Hi, small sensor fabs and university labs want to grow oxide on 150 mm wafers without queueing for a production furnace. I'd like us to build them a horizontal batch oxidation furnace with one tube, powered loading and its gas supply built in. Plan on 20 a year.

It must grow dry and wet oxide at 900 to 1,200 °C. A run is usually one lot of 25 wafers at the usual 4.76 mm pitch, three lots at peak, all within ±1 °C. These sites have no hydrogen. Particles ruin yield, so nothing may scrape along the tube during loading. Travel in or out should be adjustable from 2 to 5 minutes, and must push a trapped hand with less than 150 N. The tube comes out for acid cleaning several times a year, and the heater should stay put. If power fails, the tube must be left under flowing nitrogen with the oxygen shut. If extraction fails, heating must stop.

Wafers load at the left, 0.9 to 1.2 m above the floor; gases and water come in on the right. Keep it within 4.2 m long, 0.7 m deep and 1.8 m high, closed up, and under 600 kg dry. Sites give us 208 V three-phase fused at 63 A; nitrogen (30 L/min) and oxygen (20 L/min) at 1.7 to 2.8 bar, on 1/4 inch face-seal fittings 50.8 mm apart; clean dry air; and deionised water and a drain on 6 mm hose. The main exhaust draws 400 m³/h through either a 6 inch class 150 flange or 100 mm round duct. Two more draw 100 m³/h each, through 60 mm steel and 75 mm plastic duct. We're a sheet-metal and welding shop with a small machine room and two fitters, so no special tooling for pieces we use in ones and twos. Our ceramics supplier's kiln takes nothing over 1.2 m.

# The design

**1. What sets the sizes**

Three boats of 25 wafers are 3 × 143 = 429 mm long, so the even-temperature zone sets the heater's length. Three full boats weigh just under 3 kg, which is the loader's payload. At the 600 kg limit, each long side of the stand carries about 2.9 kN between feet 2.33 m apart. The hottest case is 1,200 °C at the wafers, with the heating wire near 1,250 °C.

**2. One line from left to right**

The loader stands on the left, the heater in the middle above its electrics, and the gas cabinet on the right. All share one welded stand. A separate loader cart would lose its alignment with the tube whenever someone knocked it. The stand puts the tube's axis at 1,028 mm, so the wafers, flats up, lie between 967 and 1,111 mm.

A single 40 × 40 × 2 mm rail along each side would reach about 250 MPa at the mass limit, beyond the yield of 304 stainless. Each side therefore has an upper and a lower rail, with a post between them at mid-length. Under an even load that leaves about 155 MPa, against a yield of about 205 MPa.

**3. Carry the wafers, don't push them**

A boat pushed along the tube is simpler, but it scrapes quartz on quartz. I carry the boats on two cantilever rods that never touch the tube.

- **Material:** quartz rods would creep at 1,200 °C. The rods are silicon carbide, 18 mm in diameter, and sheathed in quartz so that the wafers see only quartz.
- **Stress:** each rod carries 15 N at 950 mm plus about 8 N·m from its own weight, sheath and baffles. That is 22 N·m on a section modulus of 563 mm³, or about 40 MPa. Reaction-bonded carbide bears about 250 MPa.
- **Length:** 1,198 mm, which the kiln allows. The rods just reach under the far foot of the third boat.
- **Clearance:** the sheaths pass 9.5 mm above the tube's wall. At 400 GPa the payload bends the rods by about 2.8 mm at the tips. Head and beam give way too, so the head is levelled on three studs with the load on.

**4. Keep the tube's way out clear**

A loader on the tube's axis would have to be dismantled for every cleaning. I put its beam in front of the axis. Four screws release the arm from two dowels, with head, rods and door still aligned, and the tube then draws out to the left. The price is a beam that overhangs its post by 1.23 m.

A 24 V worm motor drives a ladder chain at 90 mm a turn. At 10 rpm that is 15 mm/s, so the 1,170 mm stroke takes 78 s, and the speed control slows it from there. The worm holds the carriage without a brake. The motor's current is limited so that it gives 1.75 N·m, which on a 14.6 mm sprocket radius is 120 N.

The quartz door rides on a sprung rod. The last 4 mm of stroke compress the spring to 0.36 N/mm × 44 mm = 16 N.

**5. Thick wire and a heavy transformer**

Wire fed straight from 208 V would be about 2.5 mm thick in the centre zone and would load its surface with 4.6 W/cm². An 8 mm iron-chromium-aluminium wire gives the same heat at 1.4 W/cm², which suits 1,250 °C far better. It needs low voltage and 110 A, hence a transformer of 125 kg.

The 45 turns form three zones. The centre one is 25 × 20 = 500 mm long and spans all three boats. Total resistance is 1.07 Ω, so 110² × 1.07 = 13 kW. The coil's radius grows 2.3 mm when hot and 1.3 mm more with age, so the alumina spacers leave it 4 mm outward.

The heater stands on four jack bolts with 6.5 mm of adjustment each way. A pin fixes its shell at the gas end, and it slides at the other as it grows.

**6. Steam without hydrogen**

A torch is ruled out, so oxygen bubbles through water at 95 °C. At that temperature each litre of gas takes up about five litres of vapour, so 2 L/min carries 8 g of water a minute. A valve tops up the quartz flask from the works' water, and the steam's way is heated so that it stays dry.

**7. What happens when something fails**

Springs open the nitrogen valve and shut the oxygen valves when power or air is lost. The nitrogen flow controller is also of the normally open type.

Three pressure switches prove the exhausts. At 400 m³/h the air in the 97 mm duct moves at 15 m/s, a velocity pressure of 135 Pa. Entry losses bring the suction to about 200 Pa, and that switch opens at 110 Pa. The switches, three independent overtemperature units, the stop button and the gas door all drop the contactor. So do the heater cover and both rear panels.

**8. Two kinds of main exhaust**

The stack ends in a flange with the 6 inch class 150 pattern. An adaptor on it carries a 100 mm duct with a damper. Sites with flanged pipe take off the adaptor, and the damper with it. There the stack's switch is set to open at 70 Pa instead of 110, because the flange's 108 mm bore makes only about 130 Pa of suction.

**Making**

- **Stand and frame:** sawn square tube, welded. The frame's wall is 3 mm so that M5 threads hold in it without nuts.
- **Covers and gas cabinet:** laser-cut sheet, mostly 304 of 1.5 mm, with straight folds that need no special tools. Pressed-in nuts take the screws where only one side can be reached.
- **Loader:** milled, routed and sawn 6061, because the rail's bed and the rods' seats must be true.
- **Spacers:** 260 plain ones a furnace make 5,200 a year, enough for the supplier's pressing die.
- **Heater lining:** vacuum-formed ceramic fibre, sawn to length.
- **Tube, door, boat and flask:** flame-worked or cut quartz.

**Bought parts**

Transformer, switchgear, thyristors, controller, touch screen, linear rail, gear motor, chain, thermocouples, regulators, valves, flow controllers, heating mantle and fans.

**Assembly**

1. Weld stand and frame, and bolt them together.
2. Fit floor pan, switchgear, heat barrier and transformer.
3. Build the heater on the bench. Lift it onto its cradles from the front, then strap it down.
4. Fit end panel, scavenger, roof and stack, then post, motor and beam.
5. Bolt on the gas cabinet, slide in the tube from the left, fit the plug and its guard behind the dome, and connect the bubbler.
6. Fit the hood with the gas lines already on it.
7. Fit the arm with its rods and door, then wire the bays and close the covers.

**Check against the brief**

| Target | Verdict |
|---|---|
| 4.2 × 0.7 × 1.8 m | Met: about 3.75 × 0.62 × 1.61 m, closed |
| Under 600 kg dry | Met by estimate: 450 kg planned, about 508 kg when the pieces are summed; to be weighed |
| Wafers at 0.9 to 1.2 m | Met: 967 to 1,111 mm |
| 25 wafers, three lots at peak | Met for room and payload; one boat is included |
| ±1 °C, 900 to 1,200 °C | To be tested |
| Dry and wet oxide without hydrogen | Provided for; oxide growth to be tested |
| No scraping | Met by calculation for a new tube: once levelled, the beam's give takes about 3 mm of the 9.5 mm; the tube's creep is open, and sag to be tested hot |
| 2 to 5 minutes | Fast end met (78 s at full speed); steady running at 4 mm/s to be tested |
| Under 150 N | 120 N calculated; to be tested |
| Tube out, heater in place | Met with the heater centred, by 12 mm; open at the end of its adjustment |
| 63 A supply | Met: about 48 A in the busiest line |
| 30 L/min nitrogen, 20 L/min oxygen | Not shown: the draw must be worked out, also with the nitrogen controller wide open |
| 1.2 m kiln | Met by 2 mm, with a silicon carbide that doesn't shrink in firing: the rods are 1,198 mm long |
| Nitrogen on power failure | Met by the valves' rest positions |
| Heating stops without extraction | Provided for; switch points to be tested |
| Gas, air, water and exhaust connections | Met: gas inlets 50.8 mm apart, 6 mm water hose, ducts of 60, 75 and 100 mm; the air line starts above the gas cabinet, beside the nitrogen inlet; on the furnace's roof, left of the stack, it would start 1.5 m from the gases |

**Weak spots**

- The door and the tube's flange pass the chain cover at 12 mm. With the heater at the end of its adjustment, only about 3 mm is left at the flange. Either the cover and beam ends must be cut back at that corner, or the adjustment towards them limited.
- The control thermocouples stand little more than 2 mm from the hot wire, so each holder is set to its own gap before it is welded.
- The plug behind the tube's dome may reach about 110 °C on the gas cabinet's side. This is an estimate. Someone reaching in to the bubbler could burn a hand on it, so a guard of slotted sheet stands 10 mm off the plug and its sleeve. Two screws release it when the tube comes out. How warm the guard itself gets is to be measured. With the heater at the end of its adjustment, a fingertip could still reach in beside the tube's neck or the thermocouple's well. Both holes still need a loose collar that follows the quartz.
- The overhung beam's stiffness must be measured. Its web alone bends about 0.5 mm for each 100 N at the far end. The load hangs on the tube's axis, 182 mm behind the web, and the twist lowers it there by about 2.3 mm more.
- Tube and boats are quartz, which creeps above about 1,120 °C, and the tube's well keeps it from being turned. Their sag at 1,200 °C must be worked out before release; if it's too much, they must be silicon carbide, and the tube must then come from another supplier, as it's too long for the 1.2 m kiln.

design.py (build123d, millimetres) builds the pieces and their assembly, and ends with product, the parts list, where each made piece names the folder of its shop programs. Its other words: bodies: what moves as one, the first standing still; joins: how the copies of a body hold; joints: a tree, each at 0 in the pose drawn; after: joints that move first; holds_by: the pair that keeps a setting, or hand, or load; lifts_off: kept on by its weight, or free to be pulled out; stops: copies that meet at the end of a range; couples: gears, screws, belts and cables; followers: pushed along until they touch; springs: their two ends; order: each copy with the way it comes from, and how far; show: about six seconds of the product at work; carries: the load of its use; yearly: how many are made in a year; spec: the ratings, loads, sizes and flows of such a product; drives: what moves each axis; tools: tool points with their payload; harnesses: wires and cables with their ends, holds and runs, cut to length; fills: oil, gas, sand, potting or vacuum in a vessel, not drawn. Part 1 of 11:

FILE: design.py
"""Mini-batch horizontal oxidation furnace for 150 mm wafers: one tube, three zones, cantilever loader, gas cabinet."""

from collections import namedtuple
from functools import cache
from math import atan, cos, degrees, pi, radians, sin, sqrt, tan

from build123d import *


# ---------------------------------------------------------------- Sizes
# x runs along the tube from the furnace's left wall, y = 0 is the tube's axis, z = 0 the floor.
RIGHT, LEFT, BACK, FRONT, UP, DOWN = (1, 0, 0), (-1, 0, 0), (0, 1, 0), (0, -1, 0), (0, 0, 1), (0, 0, -1)
SIDES = (-1, 1)
FURNACE_L, GAS_L, BOX_L, DEPTH, CABINET_H = 1372, 711, 286, 508, 1041
FOOT_H, STAND_H = 51, 254
STAND_TOP = FOOT_H + STAND_H
ROOF = STAND_TOP + CABINET_H
FACE, MID_X, END_X = DEPTH / 2, FURNACE_L / 2, FURNACE_L + GAS_L
AXIS_Z = 1028
SKIN, PLATE = 1.5, 2  # covers; pans and plates that carry parts

# Fasteners, by thread
PITCH = {3: 0.5, 4: 0.7, 5: 0.8, 6: 1, 8: 1.25, 10: 1.5}
CLEAR = {3: 3.4, 4: 4.5, 5: 5.5, 6: 6.6, 8: 9, 10: 11}
RUN_OUT = {3: 2.5, 4: 3.5, 5: 4, 6: 4.5}  # blind holes go so far past the screw, for the tap and the drill's point
BUTTON_HEAD = {3: (5.7, 1.65, 2), 4: (7.6, 2.2, 2.5), 5: (9.5, 2.75, 3), 6: (10.5, 3.3, 4)}  # ISO 7380: across, high, key
CAP_HEAD = {3: (5.5, 2.5), 4: (7, 3), 5: (8.5, 4), 6: (10, 5), 8: (13, 6)}  # ISO 4762: across, key
SUNK_HEAD = 2.24  # ISO 10642: across, in diameters
COUNTERBORE = {4: 8, 5: 10, 6: 11}
HEXAGON = {4: (7, 2.8, 3.2), 6: (10, 4, 5.2), 8: (13, 5.3, 6.8), 10: (16, 6.4, 8.4)}  # ISO 4017 and 4032: across flats, head, nut
CLINCH = {4: (5.4, 7.9), 5: (6.4, 8.7)}  # shank, body
CONICAL_WASHER_D, CONICAL_WASHER_T, LEAD_BOLT_L = 14, 1.2, 20  # captive on the lead bolts and their nuts, and pressed flat; 1.5 high when free
STANDOFF_D, STANDOFF_H, BOARD_T = 4.2, 10, 1.6
LEAD_IN = 0.5  # chamfer on turned ends and bores

# Stand and frame
BAR, BAR_R, STAND_WALL, FRAME_WALL = 40, 4, 2, 3  # square tube
RAIL_Y, RAIL_IN, CROSS_L, BAY_L = FACE - BAR / 2, FACE - BAR, DEPTH - 2 * BAR, FURNACE_L - 2 * BAR
STAND_L = BOX_L + END_X
STAND_X = (END_X - BOX_L) / 2
LEG_XS = (BAR / 2 - BOX_L, END_X - BAR / 2)
POST_XS = (BAR / 2, FURNACE_L - BAR / 2)
GAS_BEARER_X = FURNACE_L + 90
FOOT_PLATE, BOLT_Y = 5, 170
CRUSH_D, CRUSH_WALL, CRUSH_HOLE, WELD_CHAMFER = 17.2, 4, 17.5, 1  # sleeves of 3/8 inch pipe where M8 bolts pass through a tube, welded in and dressed flush
BASE_TOP, BOX_TOP, DECK, FRAME_TOP = STAND_TOP + BAR, 483, 795, ROOF - SKIN
BASE_Z, LOW_Z, MID_Z, TOP_Z = (top - BAR / 2 for top in (BASE_TOP, BOX_TOP, DECK, FRAME_TOP))
POST_L, STUB_L = FRAME_TOP - BASE_TOP - SKIN, BOX_TOP - BAR - BASE_TOP  # the posts end below the roof's folds
CRADLE_XS = (MID_X - 500, MID_X + 500)
CABLE_BAR, CABLE_BAR_YS = (20, 4), (-140, -80, -20)  # flat bars under the cradles' bearers
TRANSFORMER_X, TRANSFORMER_Y, TRANSFORMER_HOLES = 320, 95, (300, 170)
GEAR_BEARER_X = 920  # under the floor pan where the gear plate stands
DRIVE_Y = -102  # middle of the loader's post; the quartz door and the tube's flange pass the chain cover at 12
MOUNT_W, MOUNT_WALL, MOUNT_TOP = 100, 5, 592  # the channel that carries it
SHORT_TIE, LONG_TIE = (CROSS_L - MOUNT_W) / 2 + DRIVE_Y, (CROSS_L - MOUNT_W) / 2 - DRIVE_Y

# Covers
FASCIA_H, ROOF_SCREWS = 98, 9
COVER_OUT, COVER_TOP, COVER_ZS, COVER_FOOT = 61, 1246, (845, 1196), 793  # the heater cover's bulge and its four edges
CHEEK_T = 10
PANEL_TOP, PANEL_SLOPE, PANEL_L, PANEL_LIP, PANEL_RETURN = 767, 24, 254, 23, 15
SILL_Z, SILL_KNEE, SILL_REACH, SILL_RISE = 459, 33, 87, 35
STRIP_H, FLANGE = 111, 25
TRAY_X, TRAY_L, TRAY_H, TRAY_W = 1157, 348, 91, 50
STIFFENER_X, STIFFENER_Z, STIFFENER_L, STIFFENER_W = 1004, 1116, 560, 60
FAN_XS, FAN_Z, FAN_HOLES, FAN_WINDOW = (200, 440), 560, 105, 124
FAN_PLATE_X, FAN_PLATE_Y, FAN_BAND, FAN_NECK = sum(FAN_XS) / 2, FACE - 1, (400, 160), 200
LEAD_HOLE_XS, LEAD_HOLE_Y = (242, 344, 442, 686, 942, 1028, 1142), -190  # heater cables and thermocouple leads pass the barrier
RISER = (1300, 194)  # where the cables of the roof come down
COVER_SWITCH, COVER_SWITCH_X, COVER_SWITCH_REACH, COVER_SWITCH_HOLES, COVER_WIRE = (44, 20, 14), 140, 24, 32, (75, 170)
TAG_T, RATING_PLATE, SERIAL_PLATE, TAG_EDGE = 1, (250, 28), (100, 28), 7

# Scavenger, stack and what stands on the roof
SCAVENGER_D, SCAVENGER_L = 330, 241
SCAVENGER_MOUTH, TUBE_PORT = 252, 240  # steel stands 14 off the flange and the tube, which the heater's setting moves by 9 at most
SCAVENGER_STUB_D, SCAVENGER_STUB_L, SCAVENGER_CIRCLE = 60, 100, 270
STACK_D, STACK_H, STACK_FOOT = 150, 97, 196
FLANGE_D, FLANGE_T, FLANGE_CIRCLE, FLANGE_HOLE, FLANGE_SOCKET = 280, 29, 241.3, 22, 15  # 6 inch class 150 bolt pattern
FLANGE_TOP = ROOF + STACK_H - FLANGE_SOCKET + FLANGE_T
ADAPTOR_D, ADAPTOR_H, ADAPTOR_FLOOR = 170, 18, 4
FLANGE_BORE, ADAPTOR_PILOT = 108, 3
DUCT_D, DUCT_H, DAMPER_Z = 100, 145, 1523
DAMPER_SHAFT, DAMPER_BORE, DAMPER_FLAT, DAMPER_REACH, BLADE_T = 8, 8.5, 2.5, DUCT_D / 2 + 4, 1  # the bushes' play takes up the pull of their welds
WAVE_D, WAVE_BORE, WAVE_T, WAVE_H, WAVES, SHIM_T = 14, 8.2, 0.15, 0.6, 3, 0.2  # the wave washer is 1.1 high when free
DAMPER_FLATS = ((2 - DUCT_D / 2, DUCT_D / 2 - 2), (DAMPER_REACH + 4, DAMPER_REACH + 16))  # for blade and knob
CLIP_GROOVE, CLIP_D, CLIP_T = 6, 12, 0.7  # retaining washer DIN 6799
KNOB_D, KNOB_L, KNOB_BORE, KNOB_SOCKET = 24, 56, 8.2, 26
SWITCH_BOX, SIGNAL_BOX, SIGNAL_Y, OUTLET_H, OUTLET_L = (135, 90, 56), (176, 105, 58), 137, 30, 4
SMALL_GROMMET, LARGE_GROMMET = 10, 32
# Each exhaust is proved by the suction that its flow makes in its own throat, ahead of any damper, so that neither the fans nor a shut damper can make it:
# 400 m3/h in the stack make 200 Pa, 100 in the scavenger's stub 105, and 100 in the gas cabinet's vent 55. The switches open at 110, 60 and 30 Pa; on flanged pipe the stack makes 130 Pa, and its switch opens at 70
PRESSURE_PORTS, PRESSURE_PORT_L, PRESSURE_PORT_HOLE = [(x, -28) for x in (-30, 0, 30)], 12, 8  # scavenger, stack, gas cabinet
HOSE_Y, HOSE_Z = 20, 1285  # where the gas cabinet's sensing hose passes its wall

# Heater
# The wire has 0.030 ohms a metre when hot: the zones are 0.24, 0.59 and 0.24 ohms, and take 13 kW at 110 A.
WIRE_D, COIL_R, COIL_PITCH, ZONE_TURNS, COIL_TAIL = 8, 125, 20, (10, 25, 10), 15  # the tail in degrees past each end lead
COIL_GROWTH = 4  # room outward in the spacers, and 1 more to the lining: the radius grows 2.3 at 1250 C, and 1.3 more with age
TURNS = sum(ZONE_TURNS)
END_ZONE, CENTRE_ZONE = (-COIL_TAIL, 360 * ZONE_TURNS[0]), (360 * ZONE_TURNS[0], 360 * sum(ZONE_TURNS[:2]))  # in degrees of wire
COIL_L = TURNS * COIL_PITCH
LEAD_ANGLE = degrees(atan(COIL_PITCH / (2 * pi * COIL_R)))
LEAD_ZS = [COIL_PITCH * sum(ZONE_TURNS[:k]) - COIL_L / 2 for k in range(4)]
LEAD_W, LEAD_T, LEAD_OUT, LEAD_PORT, LEAD_ROOM = 20, 5, 250, 32, 26  # the end leads move 4 along the tube when hot, and have room for 5.8
LEAD_BUSH_L, LEAD_BUSH_D, LEAD_BUSH_H, LEAD_PACKING_L = 25, 42, 8, 19
LEAD_EYE = LEAD_OUT - COIL_R - 13
SPIKE_ZS, SPIKE_D, SPIKE_BORE, SPIKE_HOLDER_L = (-341.5, 0, 341.5), 4, 4.2, 20  # the outer ones stand 1.5 outward of their gaps, which move 3 when hot: 2.3 or more from the wire, cold or hot
SPIKE_PILOT, SPIKE_SET = 8, 2  # each holder slides so far each way in the shell strip, and is welded once it is set to its gap
ANCHOR_D, ANCHOR_H, ANCHOR_PLAY = 25, 16, 0.4  # heads on four middle spacers fix the element in the lining: 2 g along the tube press the fibre with 0.23 MPa
ROWS, SPACER_W, SPACER_POCKET, GUIDE_ROD_D, GUIDE_ROD_R = 6, 10, 8.4, 3, 22
SPACER_WEB = (COIL_PITCH - SPACER_POCKET) / 2
GUIDE_ROD_L, ROD_STOP_D, ROD_STOP_L, ROD_STOP_HOLE = COIL_L + 24, 6, 9, 3.1  # the rods end short of the vestibules, and grow 15 when hot
KEY_RS, KEY_DEPTH = (14, 18), 1.5  # the undercuts that key the strips, out from the wire
STRIP_R, SEGMENT_R, SHELL_R, SHELL_T, SHELL_SLIT = 134, 152, 190, 1, 20
LINING_L, HEATER_L, END_RING_T, SEGMENTS = 960, 1220, 3, 5  # the segments' joints miss the rows of spacers
VESTIBULE_BORE, END_BLOCK_D, END_BLOCK_L, COLLAR_L, CLAMP_CIRCLE, FIBRE_EDGE = 236, 290, 50, 25, 336, 2
VESTIBULE_D, COLLAR_SPACER = 2 * (SHELL_R - SHELL_T) - 1, (10, 6)
CRADLE_T, CRADLE_Z, CRADLE_EAR, CRADLE_W = 20, 818, 20, 426
STRAP_Y, STRAP_GAP = 203, 1  # a pin in the cradle fixes the shell at the gas end; at the load end it slides as it grows

# Process tube
TUBE_D, TUBE_WALL, TUBE_X, TUBE_L = 212, 4, -120, 1484  # from the mouth to the dome's knuckle
END_BLOCK_RISE = 1  # the end blocks' bores have play and are set high, so that the tube rests on the heater's axis
END_BLOCK_BORE = TUBE_D + 2 * END_BLOCK_RISE
MOUTH_D, MOUTH_T, DOME_H, NECK_D, NECK_BORE = 224, 8, 40, 20, 15
PORT_FELT_D, PORT_FELT_T, DOME_PORT = 256, 6, 200  # fibre rings close the heater bay round the tube; the dome stops on the one at the gas end
BALL_D, BALL_Z, BALL_LIP = 28.6, 1600, 11  # ball joint 28/15
DOME_LINING_T, DOME_LININGS, DOME_PLUG_T = 19, 2, 25  # layers of blanket shut the port behind the dome: 450 C inside gives about 110 outside
PLUG_GUARD_GAP, PLUG_GUARD_NECK, PLUG_GUARD_WELL = 10, 52, 32  # off the hot plug and its sleeve; the holes leave the lagged neck and the well room for the heater's setting
PLUG_GUARD_HALF = PORT_FELT_D / 2 + SKIN + PLUG_GUARD_GAP
WELL_DROP, WELL_D, WELL_END = 86, 13, 1584  # the well ends clear of the plug, and short of the ground ball
PROFILE_D, PROFILE_TIP = 8, 470
BAFFLE_D, BAFFLE_T, BAFFLE_PITCH, BAFFLES, BAFFLE_TIE_D, BAFFLE_TIES = 186, 3, 35, 3, 6, [(-60, 0), (60, 0), (0, 60)]
SOURCE_BAFFLE_D = 198  # opaque, and shading 93% of the bore

# Loader box, post and beam
CONSOLE_H, CONSOLE_RISE, CONSOLE_SLOPE, CONSOLE_BACK, CONSOLE_LIP = 71, 52, 20, -28, 22
CONSOLE_L, CONSOLE_RUN = BOX_L - 7, CONSOLE_RISE / tan(radians(CONSOLE_SLOPE))
TOGGLE, SPEED_KNOB, JOG_BUTTONS, LOADER_LAMP = (-20, 42), (28, 48), [(-92, 64), (-92, 37)], (-57, 122)  # on the black panel
POST_W, POST_D, POST_WALL, POST_FOOT, POST_TOP, TONGUE_W = 100, 50, 4, 395, 861, 70
POST_X = -BOX_L - SKIN - POST_W / 2
CROSS_HEAD_W, CROSS_HEAD_H, SPIGOT_L = 134, 49, 60
BEAM_L, BEAM_END, BEAM_FRONT, BEAM_TOP, BEAM_COVER_H = 1372, -248, DRIVE_Y - 86, 1045, 123
BEAM_X, BEAM_Z = BEAM_END - BEAM_L / 2, POST_TOP + CROSS_HEAD_H
BEAM_BASE_W, BEAM_BASE_T, WEB_T, BEAM_END_T, BEAM_W = 106, 10, 12, 10, 54
WEB_L, WEB_H = BEAM_L - 2 * BEAM_END_T - 4, BEAM_TOP - SKIN - BEAM_Z - BEAM_BASE_T
CHAIN_COVER_H, SLOT_ZS = 24, (54, 78)  # over the beam's underside

# Loader drive
STROKE = 1170
HEAD_X = BEAM_X - STROKE / 2  # withdrawn
RAIL_L, RAIL_W, RAIL_H, RAIL_PITCH, RAIL_Z = 1340, 20, 17.5, 60, 976  # profile rail 20
RAIL_BED, RAIL_BED_W = 1, 21  # the groove in the web; the rail lies against its lower edge
BLOCK_L, BLOCK_W, BLOCK_H, BLOCK_HOLES, BLOCK_SPAN = 77.5, 44, 30, (36, 32), 80
CARRIAGE_L, CARRIAGE_H, CARRIAGE_T = 158, 62, 10
CARRIAGE_Y = BEAM_FRONT + WEB_T - RAIL_BED + BLOCK_H
BUFFER_L = (WEB_L - STROKE - CARRIAGE_L) / 2
DRIVE_X, MOTOR_Z, MOTOR_WINDOW, MOTOR_HOLES = -328, 534, (42, 78), [(x, y) for x in (-35, 13) for y in (-15, 15)]
WINDOW_Z, MOTOR_DROP, BRACKET_EARS, BRACKET_EAR_ZS = 527, 12, 60, (10, 36)  # the motor drops out of the coupling and leaves through the window
BRACKET_T, NUT_PLATE_T, POST_BOLT_SPAN, POST_BOLT_ZS = 3, 10, 20, (420, 579)
SHAFT_D, SHAFT_BODY, SHAFT_FOOT, BEARING_D, BEARING_W, BEARING_RELIEF = 10, 12, MOTOR_Z + 18, 26, 8, 22  # bearing 6000
BEARING_SEAT, BEARING_JOURNAL = BEARING_D - 0.02, SHAFT_D + 0.01
COUPLING_ENDS, HUB_D, SHAFT_FLAT = (-14, 17), 20, 4
CHAIN_PITCH, CHAIN_WIRE, CHAIN_W, CHAIN_Z, SPROCKET_TEETH, CHAIN_SPAN = 9, 1.4, 9, 926, 10, 139  # the span in pitches
SPROCKET_R = CHAIN_PITCH / 2 / sin(pi / SPROCKET_TEETH)
IDLER_X = DRIVE_X - CHAIN_SPAN * CHAIN_PITCH
SPROCKET_HUB, TOOTH_W, TOOTH_H, TOOTH_FLANK, RUNG_SEAT = 12, 4, 2.5, 30, 1.1  # the flank in degrees; the seat's radius
RUNG_SEAT_R = SPROCKET_R - CHAIN_WIRE / 2 + 0.1 + RUNG_SEAT
DRIVE_BLANK, IDLER_BLANK = (BEAM_Z - CHAIN_Z, SPROCKET_HUB, 1), (BEAM_Z + BEAM_BASE_T + 0.1 - CHAIN_Z, CHAIN_W / 2)
SHAFT_L, SHAFT_SHOULDER = CHAIN_Z + SPROCKET_HUB - SHAFT_FOOT, BEAM_Z - BEARING_W - SHAFT_FOOT
SHAFT_FLATS = ((0, 14), (SHAFT_L - 8, SHAFT_L))
IDLER_L, IDLER_STUD, IDLER_HEAD, IDLER_FLATS = CHAIN_Z + CHAIN_W / 2 + 0.2 - BEAM_Z - BEAM_BASE_T, 18, 3, 12
RELIEF_D, RELIEF_W = 4.6, 2  # behind an M6 thread
LIMIT_CABLE_X = BEAM_X + WEB_L / 2 - 7
SENSOR, CLAMP_T, CLAMP_HEEL, CLAMP_DROP = (30, 16, 10), 5, 5, 9
FLAG_L, FLAG_LEAD, FLAG_SET = 30, 1, 3  # the flag's edge passes a sensor's middle 1 before the buffer, and can be set 3 each way
DOG_L, DOG_LINK, DOG_SKIRT = 32, 134.5, 3.5  # the dog's place in pitches from the drive; its reach below the chain's middle
LINER, LINER_L, LINER_W, LINER_T = "PTFE slideway liner", 1150, 40, CHAIN_Z - CHAIN_W / 2 - BEAM_Z - BEAM_BASE_T
DOG_TOOTH, DOG_TOOTH_H = CHAIN_PITCH - 2, CHAIN_WIRE - 0.1
GEARBOX_L, GEARBOX_W, GEARBOX_H, GEARBOX_END, GEARBOX_BUSH, GEARBOX_THREAD = 58, 40, 33, 18, 13, 6  # the end: from the output shaft, away from the motor
MOTOR_D, MOTOR_L, MOTOR_TAG_L, MOTOR_TAG_SPAN = 31.5, 52, 8, 21
MOTOR_BACK = GEARBOX_END - GEARBOX_L - MOTOR_L
OUTPUT_D, OUTPUT_L, OUTPUT_FLAT, OUTPUT_FLAT_L = 8, 15, 3, 12

# Head, cantilever, door and boat, along the tube from the head's middle
ARM_W, ARM_T, HEAD_L, HEAD_W, HEAD_T, HEAD_DROP, HEAD_CHEEK_T, ROD_CAP_H = 98, 15, 130, 104, 12, 32, 20, 17
ARM_GROOVE, ARM_GROOVE_W = 1, ARM_T + 0.1  # in the carriage plate; it keeps the cantilever from tipping
# Arm, head, rods and door come off two dowels as one, and go back on aligned; the process tube then draws out past the beam.
ARM_EAR, ARM_SCREW_XS, DOWEL_SPAN, DOWEL_D, DOWEL_L, DOWEL_PRESS, DOWEL_SLIP = 11.5, (-71, -58, 58, 71), 76, 6, 16, 5.98, 6.02
HEAD_STUDS = [(40, -32), (40, 32), (-40, 0)]  # height, pitch and roll
ROD_D, ROD_Y, ROD_ENDS = 18, 28, (52, 1250)  # as long as the kiln takes; they reach under the far foot of the third boat
SHANK_D, SHANK_ENDS, ROD_SEAT_D = 22, (-88, 100), 17.9  # their cold ends are cemented in steel shanks, which the head clamps
SHEATH_D, SHEATH_BORE, SHEATH_DROP, SHEATH_ENDS = 23, 19, 76, (120, 1266)
ROD_DROP = SHEATH_DROP - (SHEATH_BORE - ROD_D) / 2  # the sheaths hang on the rods
DOOR_T, DOOR_PRESS, DOOR_STUB_D, DOOR_STUB_L, PACKING_D, PACKING_BORE = 8, 4, 16, 40, 33, 27
DOOR_S = TUBE_X + DOOR_PRESS - DOOR_T - HEAD_X - STROKE
SHIELD_S, DOOR_ROD_D, DOOR_BUSH_D, DOOR_BUSH_PRESS, DOOR_COLLAR_L = 108, 10, 14, 0.04, 10
DOOR_GIVE = SHIELD_S - HEAD_L / 2 - HEAD_CHEEK_T - 6  # until the outer door meets the heads of the cheek's screws
DOOR_VENT, DOOR_SEAL_BORE = 10, SHEATH_D + 1  # 50 litres a minute lift the door with 3 N
DOOR_ROD_ENDS, DOOR_ROD_FLATS, DOOR_ROD_FLAT_L, HOLDER_S = (-95, SHIELD_S + 14), 8, 7, SHIELD_S + SKIN
HOLDER_FLOOR, HOLDER_SOCKET, HOLDER_THREAD, HOLDER_NECK, HOLDER_PILOT, PIN_HOLE = DOOR_S - DOOR_STUB_L - HOLDER_S, 25, 17, 16, 12, 3.98
SPRING_WIRE, SPRING_D, SPRING_COILS, SPRING_FREE, DOOR_SPRING_L = 1.2, 14, 24, 160, HEAD_L - DOOR_COLLAR_L  # 0.36 N a mm: the door seats with 16 N
BOAT_L, BOAT_END_T, BOAT_RAIL_D = 143, 4, 12
BOAT_SLOT, BOAT_MOUTH, BOAT_SLOT_DEEP = 1.6, 2.8, 3.5  # round-bottomed, and on the wafers' side only, which leaves a spine of 8.5: a full load bends it with 0.9 MPa
WAFERS, WAFER_PITCH, FIRST_WAFER = 25, 4.76, 14.53  # wafer slots 150
BOAT_ROOT = BOAT_RAIL_D / 2 - BOAT_SLOT_DEEP  # from a rail's axis to the bottoms of its slots
BOAT_SLOTS = [FIRST_WAFER + k * WAFER_PITCH for k in range(WAFERS)]
WAFER_D, WAFER_T, WAFER_FLAT, WAFER_RISE = 150, 0.675, 57.5, 14
BOAT_S = MID_X - 1.5 * BOAT_L - HEAD_X - STROKE  # the first of three places in the flat zone
BOAT_RAILS = [(180, 1), (0, 1), (225, 0.08), (315, 0.08)]  # degrees round the wafers, and play at the slots' bottoms

# Gas cabinet
GAS_X, GAS_IN = FURNACE_L + GAS_L / 2, FACE - SKIN
ACCESS_W, ACCESS_H, ACCESS_Z, ACCESS_EDGE, ACCESS_LAP = 553, 886, 823, 12.5, 25
GAS_DOOR_W, GAS_DOOR_H, GAS_DOOR_DEEP, GAS_DOOR_GAP, GAS_DOOR_LAP = 410, 880, 13, 4, 20
DOOR_FOAM, DOOR_FOAM_W, DOOR_FOAM_OUT = 6, 12, 2.5  # on the wall; the door's rim sinks a third into it
GAS_DOOR_OUT = GAS_DOOR_GAP + GAS_DOOR_DEEP
GAS_DOOR_SWING = 197  # until its edge meets the wall
HINGE_OUT, HINGE_OFF, HINGE_D, HINGE_L, HINGE_SPAN = 15, 9, 12, 40, 640
LATCH, MAGNET = (-155, 130), (-166, -63)  # on the door
BRACKET_X, BRACKET_ZS, BRACKET_REACH = 314, (689, 831), 105
GAS_Y, GAS_PITCH, NITROGEN_X = 201, 50.8, 1959
OXYGEN_X, CARRIER_X, AIR_X = NITROGEN_X - GAS_PITCH, NITROGEN_X - 2 * GAS_PITCH, NITROGEN_X + GAS_PITCH
INLET_PLATE, INLET_TAG, NUT_PORT, AIR_PORT = (176, 46), (38, 20), 23, 10
VENT_D, VENT_H, SLEEVE_D, SLEEVE_Z, SLEEVE_H, VENT_CAP_D, VENT_CAP_H = 70, 55, 84, 25, 55, 92, 27
VENT_SPIGOT, VENT_CAP_FLOOR, VENT_DUCT = 22, 5, 75  # the socket takes a PP duct 75

# Boards, and the nets of their terminals from pin 1 on
RELAY_BOARD, FLOW_BOARD, LOADER_BOARD, BOARD_HOLE, BOARD_MARGIN = (130, 180), (110, 180), (90, 130), 3.2, 5
RELAY_SOCKETS = [(42, 57), (42, -57), (-49, 34), (-49, -34), (46, 1)]
LOADER_SOCKETS = [(-12, 55), (-31, 30), (-31, 10), (-31, -10), (-14, -55)]
FLOW_SOCKETS = [(-24, 70 - 19 * k) for k in range(5)] + [(-34, -78)]
FLOW_SIGNALS = [*[f"{name}{k}" for k in range(1, 5) for name in ("DEMAND", "READ")], "0V", "0V"]
VALVE_NETS = ["N2_VALVE", "O2_VALVE", "CARRIER_VALVE", "STEAM_VALVE", "WATER_VALVE", "VALVE6"]
RELAY_CONTACTS = ["AUTO", "GO_IN", "AUTO", "GO_OUT", *[f"K{k}{side}" for k in range(9, 13) for side in "AB"]]
RELAY_FEED = ["+24V", "0V", "SAFE", "0V", "CLEAR_IN", "CLEAR_OUT", "WATER_LOW", "WATER_FULL", *[f"INPUT{k}" for k in range(5, 9)]]
RELAY_COMMANDS, RELAY_STATES = [*[f"CMD{k}" for k in range(1, 13)], "0V", "0V"], [*VALVE_NETS, *RELAY_FEED[4:], "0V", "0V"]
LOADER_FEED = ["SAFE", "0V", "AUTO", "GO_IN", "GO_OUT", "CLEAR_IN", "CLEAR_OUT"]
MOTOR_NETS, LIMIT_NETS = ["MOTOR_A", "MOTOR_B"], [["SENSOR_24V", "0V", clear] for clear in LOADER_FEED[-2:]]
LOADER_PANEL = ["SENSOR_24V", "AUTO", "GO_IN", "GO_OUT", "SENSOR_24V", "0V", "SLOW", "WIPER", "FAST"]

# Gas loops
LINE_D, LINE_BORE, LINE_BEND = 6, 4, 20  # metric tube for 1/4 inch
SEAL_THREAD, SEAL_PITCH, SEAL_BORE, SEAL_BEAD, GASKET_T, GLAND_L, SEAL_NUT_AF, SEAL_NUT_L, SEAL_NUT_MOUTH = 14.29, 1.411, 4.6, 7.85, 0.7, 28, 19.05, 20.6, 12.7  # face seal 1/4
GLAND_HEAD, GASKET_D, GASKET_BORE, RETAINER_L, RETAINER_T, RETAINER_GRIP = 11.4, 11.9, 5.6, 2.9, 0.25, 0.1
FITTING_ARM = 10  # miniature weld tee and elbow
REGULATOR_L, CHECK_L, FILTER_L, MFC_L, VALVE_L = 94, 56, 84, 124, 57  # from bead to bead
FILTER_CAN_D, FILTER_CAN_L = 28.5, 46
GAUGE, GAUGE_D, GAUGE_ZS, GAUGE_STEM_Z, DIAL_D, DIAL_Z = (0, -52), 42, (29, 53), 37, 38, 49  # beside the regulator, away from the other line and clear of the nuts
DIAL_TICKS, DIAL_SWEEP = 11, 270
FLOW_AXIS, MFC_HOLES, VALVE_HOLES = 12.7, [(-34.5, -9), (34.5, 9)], [(-9, -9), (9, 9)]  # MFC foot
JUMPER = 2 * (GLAND_L + GASKET_T)
INLET_Z = ROOF + PLATE + SEAL_NUT_L - SEAL_NUT_MOUTH
REGULATOR_Z = INLET_Z - JUMPER + GASKET_T - REGULATOR_L / 2
BRANCH_Z = REGULATOR_Z - (REGULATOR_L + JUMPER) / 2 - FITTING_ARM
CHECK_Z = BRANCH_Z - FITTING_ARM - (JUMPER + CHECK_L) / 2
FILTER_Z = CHECK_Z - JUMPER - (CHECK_L + FILTER_L) / 2
MFC_Z = FILTER_Z - JUMPER - (FILTER_L + MFC_L) / 2
VALVE_Z = MFC_Z - JUMPER - (MFC_L + VALVE_L) / 2
OUTLET_Z = VALVE_Z - (VALVE_L + JUMPER) / 2 - FITTING_ARM
GAS_PLATE_X, GAS_PLATE_W, GAS_PLATE_ZS, KEY_HOLE = 1906, 252, (500, 1325), 11
LOOP_PLAY, LOOP_SIDE_PLAY = 4, 0.25  # each loop is located by its flow controller; the other screws stand in slots
PILOT_L, PILOT_W, PILOT_Z, PILOT_STATIONS = 110, 32, 1115, (-13, 13, 39, -39)

# Bubbler and injector
BUBBLER_X, PEDESTAL_W, PEDESTAL_D, PEDESTAL_H = 1680, 280, 280, 180
TRAY_RIM_D, TRAY_RIM_H, MANTLE_POST_H = 270, 35, BAR  # the tray holds 1.9 litres, and the mantle stands above its rim
MANTLE_D, MANTLE_H, MANTLE_FLOOR = 220, 120, 40
FLASK_D, FLASK_WALL, FLASK_NECK_D, FLASK_MOUTH, FLASK_TOP, FLASK_ARM_X, DIP_FOOT = 166, 3, 34, 120, 140, 45, -50
STEAM_D, STEAM_BORE, STEAM_HOSE_BORE, STEAM_BEND, ARM_BORE, SPIGOT_BORE = 10, 7, 8, 30, 4, 6
JOINT_D, JOINT_L, STOPPER_H = 29.2, 32, 18  # ground joint 29/32, taper 1 to 10
MANTLE_Z = STAND_TOP + PLATE + PEDESTAL_H + MANTLE_POST_H
FLASK_Z = MANTLE_Z + MANTLE_FLOOR + FLASK_D / 2
# At 95 C, 2 slm of carrier take 8 g of water a minute. The controller tops the flask up to 1.5 litres, and stops the step at the low point or if filling takes over 2 minutes.
STOPPER_CIRCLE, STEM_D, STEM_HOLE, STEM_THREAD_L, STEM_HEAD_D, STEM_HEAD_L = 14, 6, 6.8, 10, 11, 30
FILL_STEM, WATER_STEM, LEVEL_STEM = 70, 178, 148  # down from the stopper's top
WATER_VALVE, WATER_VALVE_BODY, WATER_COIL_H, BULKHEAD_D, BULKHEAD_L = (1600, 900), 32, 52, 16, 6
STEAM_VALVE_L, STEAM_VALVE_BODY, ACTUATOR_D, ACTUATOR_H = 44, 30, 28, 60  # the length between the tubes' ends
STEAM_VALVE_FOOT, STEAM_VALVE_HOLES, STEAM_VALVE_THREAD = 27, [(0, -9), (0, 9)], 8
STEAM_VALVE_X, STEAM_VALVE_Y, STEAM_VALVE_Z = BUBBLER_X + PEDESTAL_W / 2 - STEAM_VALVE_FOOT, -85, 930
VALVE_POST_W, VALVE_POST_D, VALVE_POST_ZS = 50, 20, (400, 955)
TRAP, TRAP_D, TRAP_ENDS, TRAP_OUT, TRAP_PORTS = (1700, 590), 60, (-15, 115), 35, 30  # on the back wall; its ends from the drain
LAGGING_T, LAGGING_NECK, LAGGING_JOINT = 6, 40, 19  # back along the tube's neck from the ball, and left bare each side of it
BALL_X, INJECTOR_L, INJECTOR_ARM, INJECTOR_RISE = TUBE_X + BALL_Z, 100, 45, 45
UNION_STOP, UNION_GRIP = 2, 14
# The steel lines end in clips on the gas plate, and the steam valve stands on a post: only PFA hose, with unions that are tightened by hand, reaches the quartz.
DRY_END, CARRIER_END = (1815, 1130), (1795, 850)
DRY_LINE = [(x, GAS_Y, z) for x, z in ((OXYGEN_X, OUTLET_Z - FITTING_ARM), (OXYGEN_X, 520), (DRY_END[0], 520), DRY_END)]
CARRIER_LINE = [(CARRIER_X, GAS_Y, OUTLET_Z + FITTING_ARM), (CARRIER_X, GAS_Y, 555), *[(CARRIER_END[0], y, z) for y, z in ((165, 555), (165, 610), (GAS_Y, 670), (GAS_Y, CARRIER_END[1]))]]
LINE_CLIPS = [(DRY_END[0], 720), *[(x, z - 30) for x, z in (DRY_END, CARRIER_END)]]
STEAM_LINE = [(BUBBLER_X, -FLASK_ARM_X, FLASK_Z + FLASK_TOP + 2 * UNION_STOP), (BUBBLER_X, -FLASK_ARM_X, 850),  # it rises beside the profile thermocouple's way out
              *[(STEAM_VALVE_X, STEAM_VALVE_Y, z) for z in (855, STEAM_VALVE_Z - STEAM_VALVE_L / 2)]]
STEAM_HOSE = [*[(STEAM_VALVE_X, STEAM_VALVE_Y, z) for z in (STEAM_VALVE_Z + STEAM_VALVE_L / 2, AXIS_Z)], (1710, 0, AXIS_Z), (BALL_X + INJECTOR_L + 2 * UNION_STOP, 0, AXIS_Z)]
NOZZLE_WALL = (VENT_D - STEAM_D) / 2 - SKIN
VENT_NOZZLE = [(GAS_X + x, 0, ROOF + z) for x, z in ((NOZZLE_WALL, -25), (NOZZLE_WALL, 18), (0, 55), (0, 100))]  # vented steam leaves in the middle of the exhaust's flow, and wets no wall
AIR_LINE_ZS = (PILOT_Z + PILOT_L / 2, ROOF + 50)  # straight up from the pilot manifold; its end takes the works' air beside the nitrogen inlet
WASHER_T = 0.8  # under the screws of the inlet plate
STACK_WALL, STUB_WALL, VENT_WALL = ((d - LINE_D) / 2 - SKIN for d in (STACK_D, SCAVENGER_STUB_D, VENT_D))  # the exhaust probes lie along the ducts' walls, and open downstream
STACK_PROBE = [(MID_X + x, 0, z) for x, z in ((STACK_WALL, ROOF - 15), (STACK_WALL, ROOF + 35), (35, ROOF + 75), (35, FLANGE_TOP + 8))]
SCAVENGER_PROBE = [(x, y, AXIS_Z + STUB_WALL) for x, y in ((10, 135), (-SKIN - SCAVENGER_L / 2, 135), (-SKIN - SCAVENGER_L / 2, 205))]
VENT_PROBE = (-15, 40)

# On the control panel: x, and y up the slope from its top
SCREEN, SCREEN_BEZEL, SCREEN_GLASS, SCREEN_BODY, SCREEN_HOLES = (404, -126), (296, 226), (211, 158), (262, 196), (276, 170)
SCREEN_PLATE_X, SCREEN_PLATE = 415, (346, 240)
ROCKER, ROCKER_CUT, USB, USB_CUT = (569, -125), (15, 33), (569, -62), (9, 24)
STOP, STOP_PLATE, STOP_HOLES, START, START_PLATE, BUTTON_HOLE, STOP_TRAVEL = (173, -125), 100, 56, (911, -125), 76, 22.3, 4
BREAKER, BREAKER_WINDOW, BREAKER_BODY, BREAKER_HOLES, BREAKER_THROW, BREAKER_PLATE = (745, -125), (72, 28), (130, 76, 70), (90, 25), 14, (108, 54)
BREAKER_GAP, BREAKER_PLAY, BREAKER_BRACKET_W = 1, 1, 106  # it stands on the frame, clear of the panel and of its window
DISPLAYS, DISPLAY_CUT = [(175, -50)] + [(x, -125) for x in (1039, 1102, 1165)], (45, 22.2)  # 1/32 DIN
DISPLAY_DEEP, SCREEN_DEEP, BUTTON_DEEP = 98, 52, 45

# Power bay
TRANSFORMER_CORE, TRANSFORMER_COIL, LIMB_XS, STUD_SPAN, STUD_ZS = (380, 120, 390), (118, 190, 240), (-135, 0, 135), 50, (225, 255)
LIMB_W = 64
RETURN_SIDES = (-1, -1, 1)  # which stud of each winding takes its zone's return
STUD_BOARD, STUD_L, LUG_T = TRANSFORMER_COIL[1] / 2 + 8, 15, 1.5
TRANSFORMER_STUDS = [(x + side * STUD_SPAN / 2, STUD_ZS[row]) for x in LIMB_XS for side, row in ((-1, 0), (1, 0), (-1, 1))]  # each limb's secondary, and its phase
TRANSFORMER_STUDS += [(LIMB_XS[2] + STUD_SPAN / 2, STUD_ZS[1])]  # linked to the return below it, to earth the secondaries
FUSE_STUDS, FUSE_H, THYRISTOR_POLES, THYRISTOR_H, POLE_THREAD = 76, 45, 46, 126, 12
SINK_W, SINK_L, SINK_FAN, SINK_FAN_T = 110, 150, 80, 25  # 50 m3/h through the channels give 0.3 K/W: the sink runs at 76 C in a bay at 40
ZONE_XS, THYRISTOR_Y, CURRENT_Y, CURRENT_WINDOW, POWER_FOOT = (640, 800, 960), -90, -110, 42, 3
# Breakers, terminals and fuses face the lower rear panel, within 110 of it. The gear plate stands on three feet, and three stays reach back to the rear rail.
GEAR_X, GEAR_L, GEAR_Y, BAY_H = 950, 700, 80, DECK - BAR - BASE_TOP - PLATE
GEAR_TAB_W, GEAR_FOOT_L, GEAR_FOOT_XS, GEAR_STAY_XS = 40, 34, (-330, 0, 330), (-330, 0, 290)
FUSE_X, FUSE_PITCH, FUSE_Y, GEAR_PORT_Z = 770, 166, 190, 371  # the cables to the front pass the plate under the lower duct
DIN_L, DIN_H, DIN_ZS, DUCT_ZS = 640, 7.5, (668, 488), (565, 410)  # top-hat rail 35 x 7.5
WIRE_DUCT_X, WIRE_DUCT_L, DUCT_SLOTS, MAINS_GLAND = 1000, 540, range(-250, 251, 20), 40
WIRE_DUCT_W, WIRE_DUCT_H, DUCT_BEAD, DUCT_SKIRT = 40, 60, 0.6, 3.5
RAIL_UNITS = {  # wide, high, deep, height of the nose, depth of the shoulders, terminals in a row
    "Contactor": (55, 114, 130, 68, 91, 3), "Control breaker": (35.6, 85, 68, 45, 44, 2), "Power supply": (40, 100, 113, 64, 55, 5), "Safety relay": (45, 100, 115, 60, 55, 9),
    "Mantle breaker": (35.6, 85, 72, 45, 44, 2), "Mantle relay": (22.5, 90, 100, 56, 55, 4),
    "Controller": (110, 100, 75, 60, 55, 14), "Temperature module": (45, 100, 75, 60, 55, 8), "Analogue module": (45, 100, 75, 60, 55, 10),
    "Mains terminal": (48, 60, 60, 30, 50, 3), "Earth terminal": (16, 60, 60, 30, 50, 1), "Terminal strip": (52, 48, 42, 33, 31, 10)}

# Ways of the wiring
TIE_MOUNT, LIMIT_SLEEVE, SWITCH_LEAD_HOLE = (19, 5), 6, 16
CABLE_POST_W, CABLE_POST_FOOT, CABLE_POST_T, LANE_PITCH = 40, 38, 3, 20
LANES = [470 + LANE_PITCH * k for k in range(6)]  # heights at which the heavy cables are tied to the posts
FEED_PORT, LOADER_PORT, RIBBON_PORT, SENSOR_PORT = (185, 410), (-190, 395), (192, 668), (-120, 720)  # y and z of the grommets in the gas cabinet's wall
GAS_EARTH, SHELL_STUD_R, SHELL_STUD_L, STUD_FLANGE = (1402, 120), 178, 10, 0.8
FIRING_X, TAIL_X, GAS_TRUNK_X, NETWORK_X, FAN_TIE_Y = 1130, 1230, 1430, 980, 212
MAINS_PORT, EARTH_PORT, BAY_EARTH = (667, 566), (700, 546), (650, 200)  # x and z of two grommets in the gear plate; x and y of the frame's earth stud
FRONT_TIE_Y, DOOR_TIE_Y, PILOT_TIE_Y, RIBBON_Y, PANEL_TIE_Y, STEAM_TIE_Y, LEVEL_TIE_Y = -195, -225, -200, -60, -238, -80, -136
PANEL_PLUG, SENSOR_PLUG, LOOP_Y = (TAIL_X, -280, 580), (1270, -250, 620), -40  # the control panel's two plug pairs, and how far back their service loops lie


# ---------------------------------------------------------------- Places
def facing(point, way, x_way=None):
    """A place whose z axis points the given way."""
    return Location(Plane(origin=point, x_dir=x_way or (BACK if way[0] else RIGHT), z_dir=way))


def seats(points, way):
    """Where screw heads bear; the heads look the given way."""
    return [facing(point, way) for point in points]


def mounts(points, way, along):
    """Tie mounts on a face that looks the given way, for a bundle that runs along."""
    return [facing(point, way, along) for point in points]


def on(places, points, z=0):
    """The points (x, y) on each of the places, at the height z over it."""
    return [at * Pos(x, y, z) for at in places for x, y in points]


def behind(places, grip):
    """Where the nuts of these screws bear."""
    return [at * Pos(0, 0, -grip) * Rot(180, 0, 0) for at in places]


def corners(length, width):
    return [(sx * length / 2, sy * width / 2) for sx in SIDES for sy in SIDES]


def pair(length):
    return [(side * length / 2, 0) for side in SIDES]


def circle(d, count, start=0):
    return [(d / 2 * cos(radians(start + 360 * k / count)), d / 2 * sin(radians(start + 360 * k / count))) for k in range(count)]


def flow_nets(k):
    """A flow controller's nine pins, in the order of its ribbon cable."""
    return [None, f"SET{k}", f"FLOW{k}", "0V", f"FEED{k}", "0V", "0V", None, None]


def board_holes(size):
    """In the corners, and in the middle of long sides."""
    length, width = (side - 2 * BOARD_MARGIN for side in size)
    return corners(length, width) + pair(length) * (width > 150)


def spread(first, last, count):
    return [first + (last - first) * k / (count - 1) for k in range(count)]


# Stand
ACROSS, UPRIGHT = Rot(0, 0, 90), Rot(0, -90, 0)
STAND_TOP_RAIL_AT = [Pos(STAND_X, side * RAIL_Y, STAND_TOP - BAR / 2) for side in SIDES]
STAND_LOW_RAIL_AT = [Pos(STAND_X, side * RAIL_Y, FOOT_H + BAR / 2) for side in SIDES]
STAND_LEG_AT = [Pos(x, side * RAIL_Y, STAND_TOP - (STAND_H - FOOT_PLATE) / 2) * Rot(0, 0, turn) * UPRIGHT for side in SIDES for x, turn in zip(LEG_XS, (0, 180))]
STAND_POST_AT = [Pos(STAND_X, side * RAIL_Y, FOOT_H + STAND_H / 2) * UPRIGHT for side in SIDES]
STAND_END_AT = [Pos(x, 0, z) * ACROSS for x in LEG_XS for z in (FOOT_H + FOOT_PLATE + BAR / 2, STAND_TOP - BAR / 2)]
STAND_BEARER_AT = [Pos(x, 0, STAND_TOP - BAR / 2) * ACROSS for x in (STAND_X, POST_XS[1], GAS_BEARER_X)]
BOLTED_RAIL_AT = STAND_END_AT[1::2] + STAND_BEARER_AT[1:]
FOOT_AT = [Pos(x, side * RAIL_Y, 0) for side in SIDES for x in LEG_XS]
FOOT_NUTS = behind(FOOT_AT, -FOOT_H)

# Frame
BASE_RAIL_AT = [Pos((FURNACE_L - BOX_L) / 2, side * RAIL_Y, BASE_Z) for side in SIDES]
POST_AT = [Pos(x, side * RAIL_Y, BASE_TOP + POST_L / 2) * UPRIGHT for side in SIDES for x in POST_XS]

TOP_RAIL_AT = [Pos(MID_X, side * RAIL_Y, TOP_Z) for side in SIDES]
MID_RAIL_AT = [Pos(MID_X, side * RAIL_Y, MID_Z) for side in SIDES]
LOW_RAIL_AT = [Pos(MID_X, -RAIL_Y, LOW_Z)]
CROSS_RAIL_AT = [Pos(POST_XS[0], 0, z) * ACROSS for z in (BASE_Z, MID_Z, TOP_Z)] + [Pos(POST_XS[1], 0, TOP_Z) * ACROSS]
TIE_RAIL_AT = [Pos(POST_XS[1], 0, MID_Z) * ACROSS]
GEAR_BEARER_AT = [Pos(GEAR_BEARER_X, 0, BASE_Z) * ACROSS]
BASE_BEARER_AT = [Pos(x, 0, BASE_Z) * ACROSS for x in (LEG_XS[0], POST_XS[1])]
CRADLE_BEARER_AT = [Pos(x, 0, MID_Z) * ACROSS for x in CRADLE_XS]
CABLE_BAR_AT = [Pos(MID_X, y, DECK - BAR - CABLE_BAR[1] / 2) for y in CABLE_BAR_YS]
TRANSFORMER_BEARER_AT = [Pos(TRANSFORMER_X + side * TRANSFORMER_HOLES[0] / 2, 0, BASE_Z) * ACROSS for side in SIDES]
TRANSFORMER_BOLT_YS = [TRANSFORMER_Y + side * TRANSFORMER_HOLES[1] / 2 for side in SIDES]
BEARER_SLEEVES = on(BASE_BEARER_AT + CRADLE_BEARER_AT, pair(2 * BOLT_Y), -BAR / 2)
TRANSFORMER_SLEEVES = on(TRANSFORMER_BEARER_AT, [(y, 0) for y in TRANSFORMER_BOLT_YS], -BAR / 2)
BOX_RAIL_AT = [Pos(-BOX_L / 2, side * RAIL_Y, LOW_Z) * Rot(0, 0, turn) for side, turn in zip(SIDES, (0, 180))]
OUTER_STUB_AT, INNER_STUB_AT = ([Pos(x, side * RAIL_Y, BASE_TOP + STUB_L / 2) * UPRIGHT for side in SIDES] for x in (LEG_XS[0], -BAR / 2))
BOX_TIE_AT = [Pos(LEG_XS[0], side * (CROSS_L - length) / 2, LOW_Z) * ACROSS for side, length in zip(SIDES, (SHORT_TIE, LONG_TIE))]
MOUNT_AT = [Pos(-BOX_L, DRIVE_Y, BASE_TOP)]
FRAME_BOLTS = seats([(x, side * BOLT_Y, BASE_TOP) for x in (LEG_XS[0], POST_XS[1]) for side in SIDES], UP)
FRAME_NUTS = behind(FRAME_BOLTS, 2 * BAR)

# Covers
EDGE_XS, LIP_XS = (BAR + CHEEK_T / 2, FURNACE_L - BAR - CHEEK_T / 2), spread(BAR + 11, FURNACE_L - BAR - 11, 3)
INNER_XS = spread(100, FURNACE_L - 100, 3)
ROOF_AT = [Pos(MID_X, 0, ROOF)]
ROOF_SEATS = seats([(FURNACE_L * (k + 1) / (ROOF_SCREWS + 1), side * RAIL_Y, ROOF) for side in SIDES for k in range(ROOF_SCREWS)], UP)
END_PANEL_AT = [facing((0, 0, AXIS_Z), LEFT, FRONT)]
END_SEATS = seats([(-SKIN, side * RAIL_Y, z) for side in SIDES for z in spread(640, 1280, 3)], LEFT)
UPPER_REAR_AT, LOWER_REAR_AT = ([facing((MID_X, FACE, MID_Z), BACK, LEFT)] for _ in range(2))
UPPER_REAR_SEATS = seats([(x, FACE + SKIN, z) for x in POST_XS for z in spread(820, 1280, 3)] + [(MID_X, FACE + SKIN, MID_Z + 10)], BACK)
LOWER_REAR_SEATS = seats([(x, FACE + SKIN, z) for x in POST_XS for z in (380, 730)] + [(MID_X, FACE + SKIN, MID_Z - 10)], BACK)
FLOOR_PAN_AT = [Pos(MID_X, 0, BASE_TOP)]
FLOOR_SEATS = seats([(x, y, BASE_TOP + PLATE) for x, y in ((100, RAIL_Y), (850, RAIL_Y), (1250, RAIL_Y), (100, 12 - RAIL_Y), (500, 12 - RAIL_Y), (900, 12 - RAIL_Y))], UP)
BARRIER_AT = [Pos(MID_X, 0, DECK)]
BARRIER_SEATS = seats([(x, side * RAIL_Y, DECK + PLATE) for x in INNER_XS for side in SIDES], UP)
BARRIER_GROMMETS = seats([(x, LEAD_HOLE_Y, DECK + PLATE) for x in LEAD_HOLE_XS] + [(*port, DECK + PLATE) for port in (RISER, COVER_WIRE)], UP)
# The two rear panels and the heater cover each press a switch; the control panel comes off only after the heater cover.
COVER_SWITCH_AT = ([Pos(COVER_SWITCH_X, FACE - COVER_SWITCH_REACH, z + PLATE) for z in (BASE_TOP, DECK)]
                   + [Pos(COVER_SWITCH_X, COVER_SWITCH_REACH - FACE - 10, DECK + PLATE) * Rot(0, 0, 180)])
COVER_SWITCH_SEATS = on(COVER_SWITCH_AT, pair(COVER_SWITCH_HOLES), COVER_SWITCH[2] - 2)
COVER_AT = [Pos(MID_X, -FACE, COVER_FOOT)]
COVER_SEATS = seats([(x, -FACE - COVER_OUT, z) for x in EDGE_XS for z in (COVER_ZS[0] + 27, COVER_ZS[1] - 27)], FRONT)
LIP_SEATS = seats([(x, -FACE - PLATE - SKIN, PANEL_TOP + 14) for x in LIP_XS], FRONT)
STIFFENER_AT = [Pos(STIFFENER_X, SKIN - FACE - COVER_OUT, STIFFENER_Z)]
STIFFENER_SEATS = seats([(STIFFENER_X + x, -FACE - COVER_OUT, STIFFENER_Z + z) for x, z in ((-259, 13), (0, -13), (259, 13))], FRONT)
STIFFENER_NUTS = behind(STIFFENER_SEATS, 2 * SKIN)
COVER_CHEEK_AT = [Pos(x, -FACE, COVER_FOOT) for x in EDGE_XS]
PANEL_CHEEK_AT = [Pos(x, -FACE, PANEL_TOP) for x in EDGE_XS]
CHEEK_SEATS = [facing((x, -RAIL_Y, z), way) for x, way in ((BAR + CHEEK_T, RIGHT), (FURNACE_L - BAR - CHEEK_T, LEFT)) for z in (540, 700, 850, 1200)]
CONTROL_PANEL_AT = [Pos(MID_X, -FACE - PLATE, PANEL_TOP)]
PANEL = Pos(0, -FACE - PLATE, PANEL_TOP) * Rot(90 - PANEL_SLOPE, 0, 0)  # its face: x as the machine's, y up the slope
PANEL_SEATS = on([PANEL], [(x, y) for x in EDGE_XS for y in (-54, -195)])
SILL_AT = [Pos(MID_X, -FACE, SILL_Z)]
SILL_SEATS = seats([(x, -FACE - SKIN, SILL_Z + 15) for x in LIP_XS], FRONT)
STRIP_AT = [Pos(MID_X, -FACE, BASE_TOP)]
STRIP_SEATS = seats([(x, -RAIL_Y - 6, BASE_TOP + SKIN) for x in (70, 540, 950)], UP)
TRAY_AT = [Pos(TRAY_X, -FACE, BASE_TOP + 4)]
TRAY_SEATS = seats([(x, -FACE - SKIN, z) for x, z in ((995, 432), (995, 373), (1323, 432), (1323, 360))], FRONT)
TRAY_NUTS = behind(TRAY_SEATS, 2 * SKIN)
BOX_COVER_AT = [facing((-BOX_L / 2, side * FACE, BASE_TOP), (0, side, 0), (-side, 0, 0)) for side in SIDES]
BOX_COVER_SEATS = on(BOX_COVER_AT, [(side * (BOX_L / 2 - 10), y) for side in SIDES for y in (12, BOX_TOP - BASE_TOP - 13)], SKIN)
BOX_END_AT = [facing((-BOX_L, 0, BASE_TOP), LEFT, FRONT)]
BOX_END_SEATS = on(BOX_END_AT, [(side * RAIL_Y, y) for side in SIDES for y in (30, 80)], SKIN)
BOX_FLOOR_AT = [Pos(-BOX_L / 2, 0, BASE_TOP)]
BOX_LID_AT = [Pos(-BOX_L / 2, 0, BOX_TOP)]
CONSOLE_SEATS, BOX_LID_SEATS = (on(BOX_LID_AT, [(-80, side * RAIL_Y), (80, side * RAIL_Y), ((BAR - BOX_L) / 2, y)], SKIN) for side, y in zip(SIDES, (-195, 0)))
RATING_PLATE_AT, SERIAL_PLATE_AT = (seats([(x, -FACE, BASE_Z)], FRONT) for x in (-135, 68))
RATING_HOLES, SERIAL_HOLES = pair(RATING_PLATE[0] - 2 * TAG_EDGE) + [(0, 0)], pair(SERIAL_PLATE[0] - 2 * TAG_EDGE)
TAG_SEATS = on(RATING_PLATE_AT, RATING_HOLES, TAG_T) + on(SERIAL_PLATE_AT, SERIAL_HOLES, TAG_T)

# Scavenger and roof
SCAVENGER = END_PANEL_AT[0] * Pos(0, 0, SKIN)
SCAVENGER_HOLES = circle(SCAVENGER_CIRCLE, 6)
SCAVENGER_SEATS = on([SCAVENGER], SCAVENGER_HOLES, PLATE)
SCAVENGER_NUTS = behind(SCAVENGER_SEATS, PLATE + SKIN)
STACK_HOLES = circle(STACK_FOOT - 20, 6, 30)
STACK_SEATS = on(ROOF_AT, STACK_HOLES, PLATE)
STACK_NUTS = behind(STACK_SEATS, PLATE + SKIN)
FLANGE_AT, ADAPTOR_AT = [Pos(MID_X, 0, FLANGE_TOP - FLANGE_T)], [Pos(MID_X, 0, FLANGE_TOP)]
FLANGE_SEATS = behind(on(FLANGE_AT, STACK_HOLES), PLATE)
ADAPTOR_SEATS = on(ADAPTOR_AT, circle(128, 4, 45), ADAPTOR_H - 6)
DAMPER = facing((MID_X, 0, DAMPER_Z), RIGHT, UP)  # z along its shaft, y to the front
BLADE_SEATS = [DAMPER * facing((0, DAMPER_FLAT + BLADE_T, z), BACK) for z in (-25, 25)]
KNOB_SCREW = [DAMPER * facing((0, DAMPER_FLAT + 8, DAMPER_REACH + 10), BACK)]
SWITCH_BOX_AT, SIGNAL_BOX_AT = [Pos(832, 115, ROOF)], [Pos(1146, SIGNAL_Y, ROOF)]
ROOF_UNIT_HOLES = pair(100)
ROOF_UNIT_SEATS = behind(on(SWITCH_BOX_AT + SIGNAL_BOX_AT, ROOF_UNIT_HOLES), SKIN)
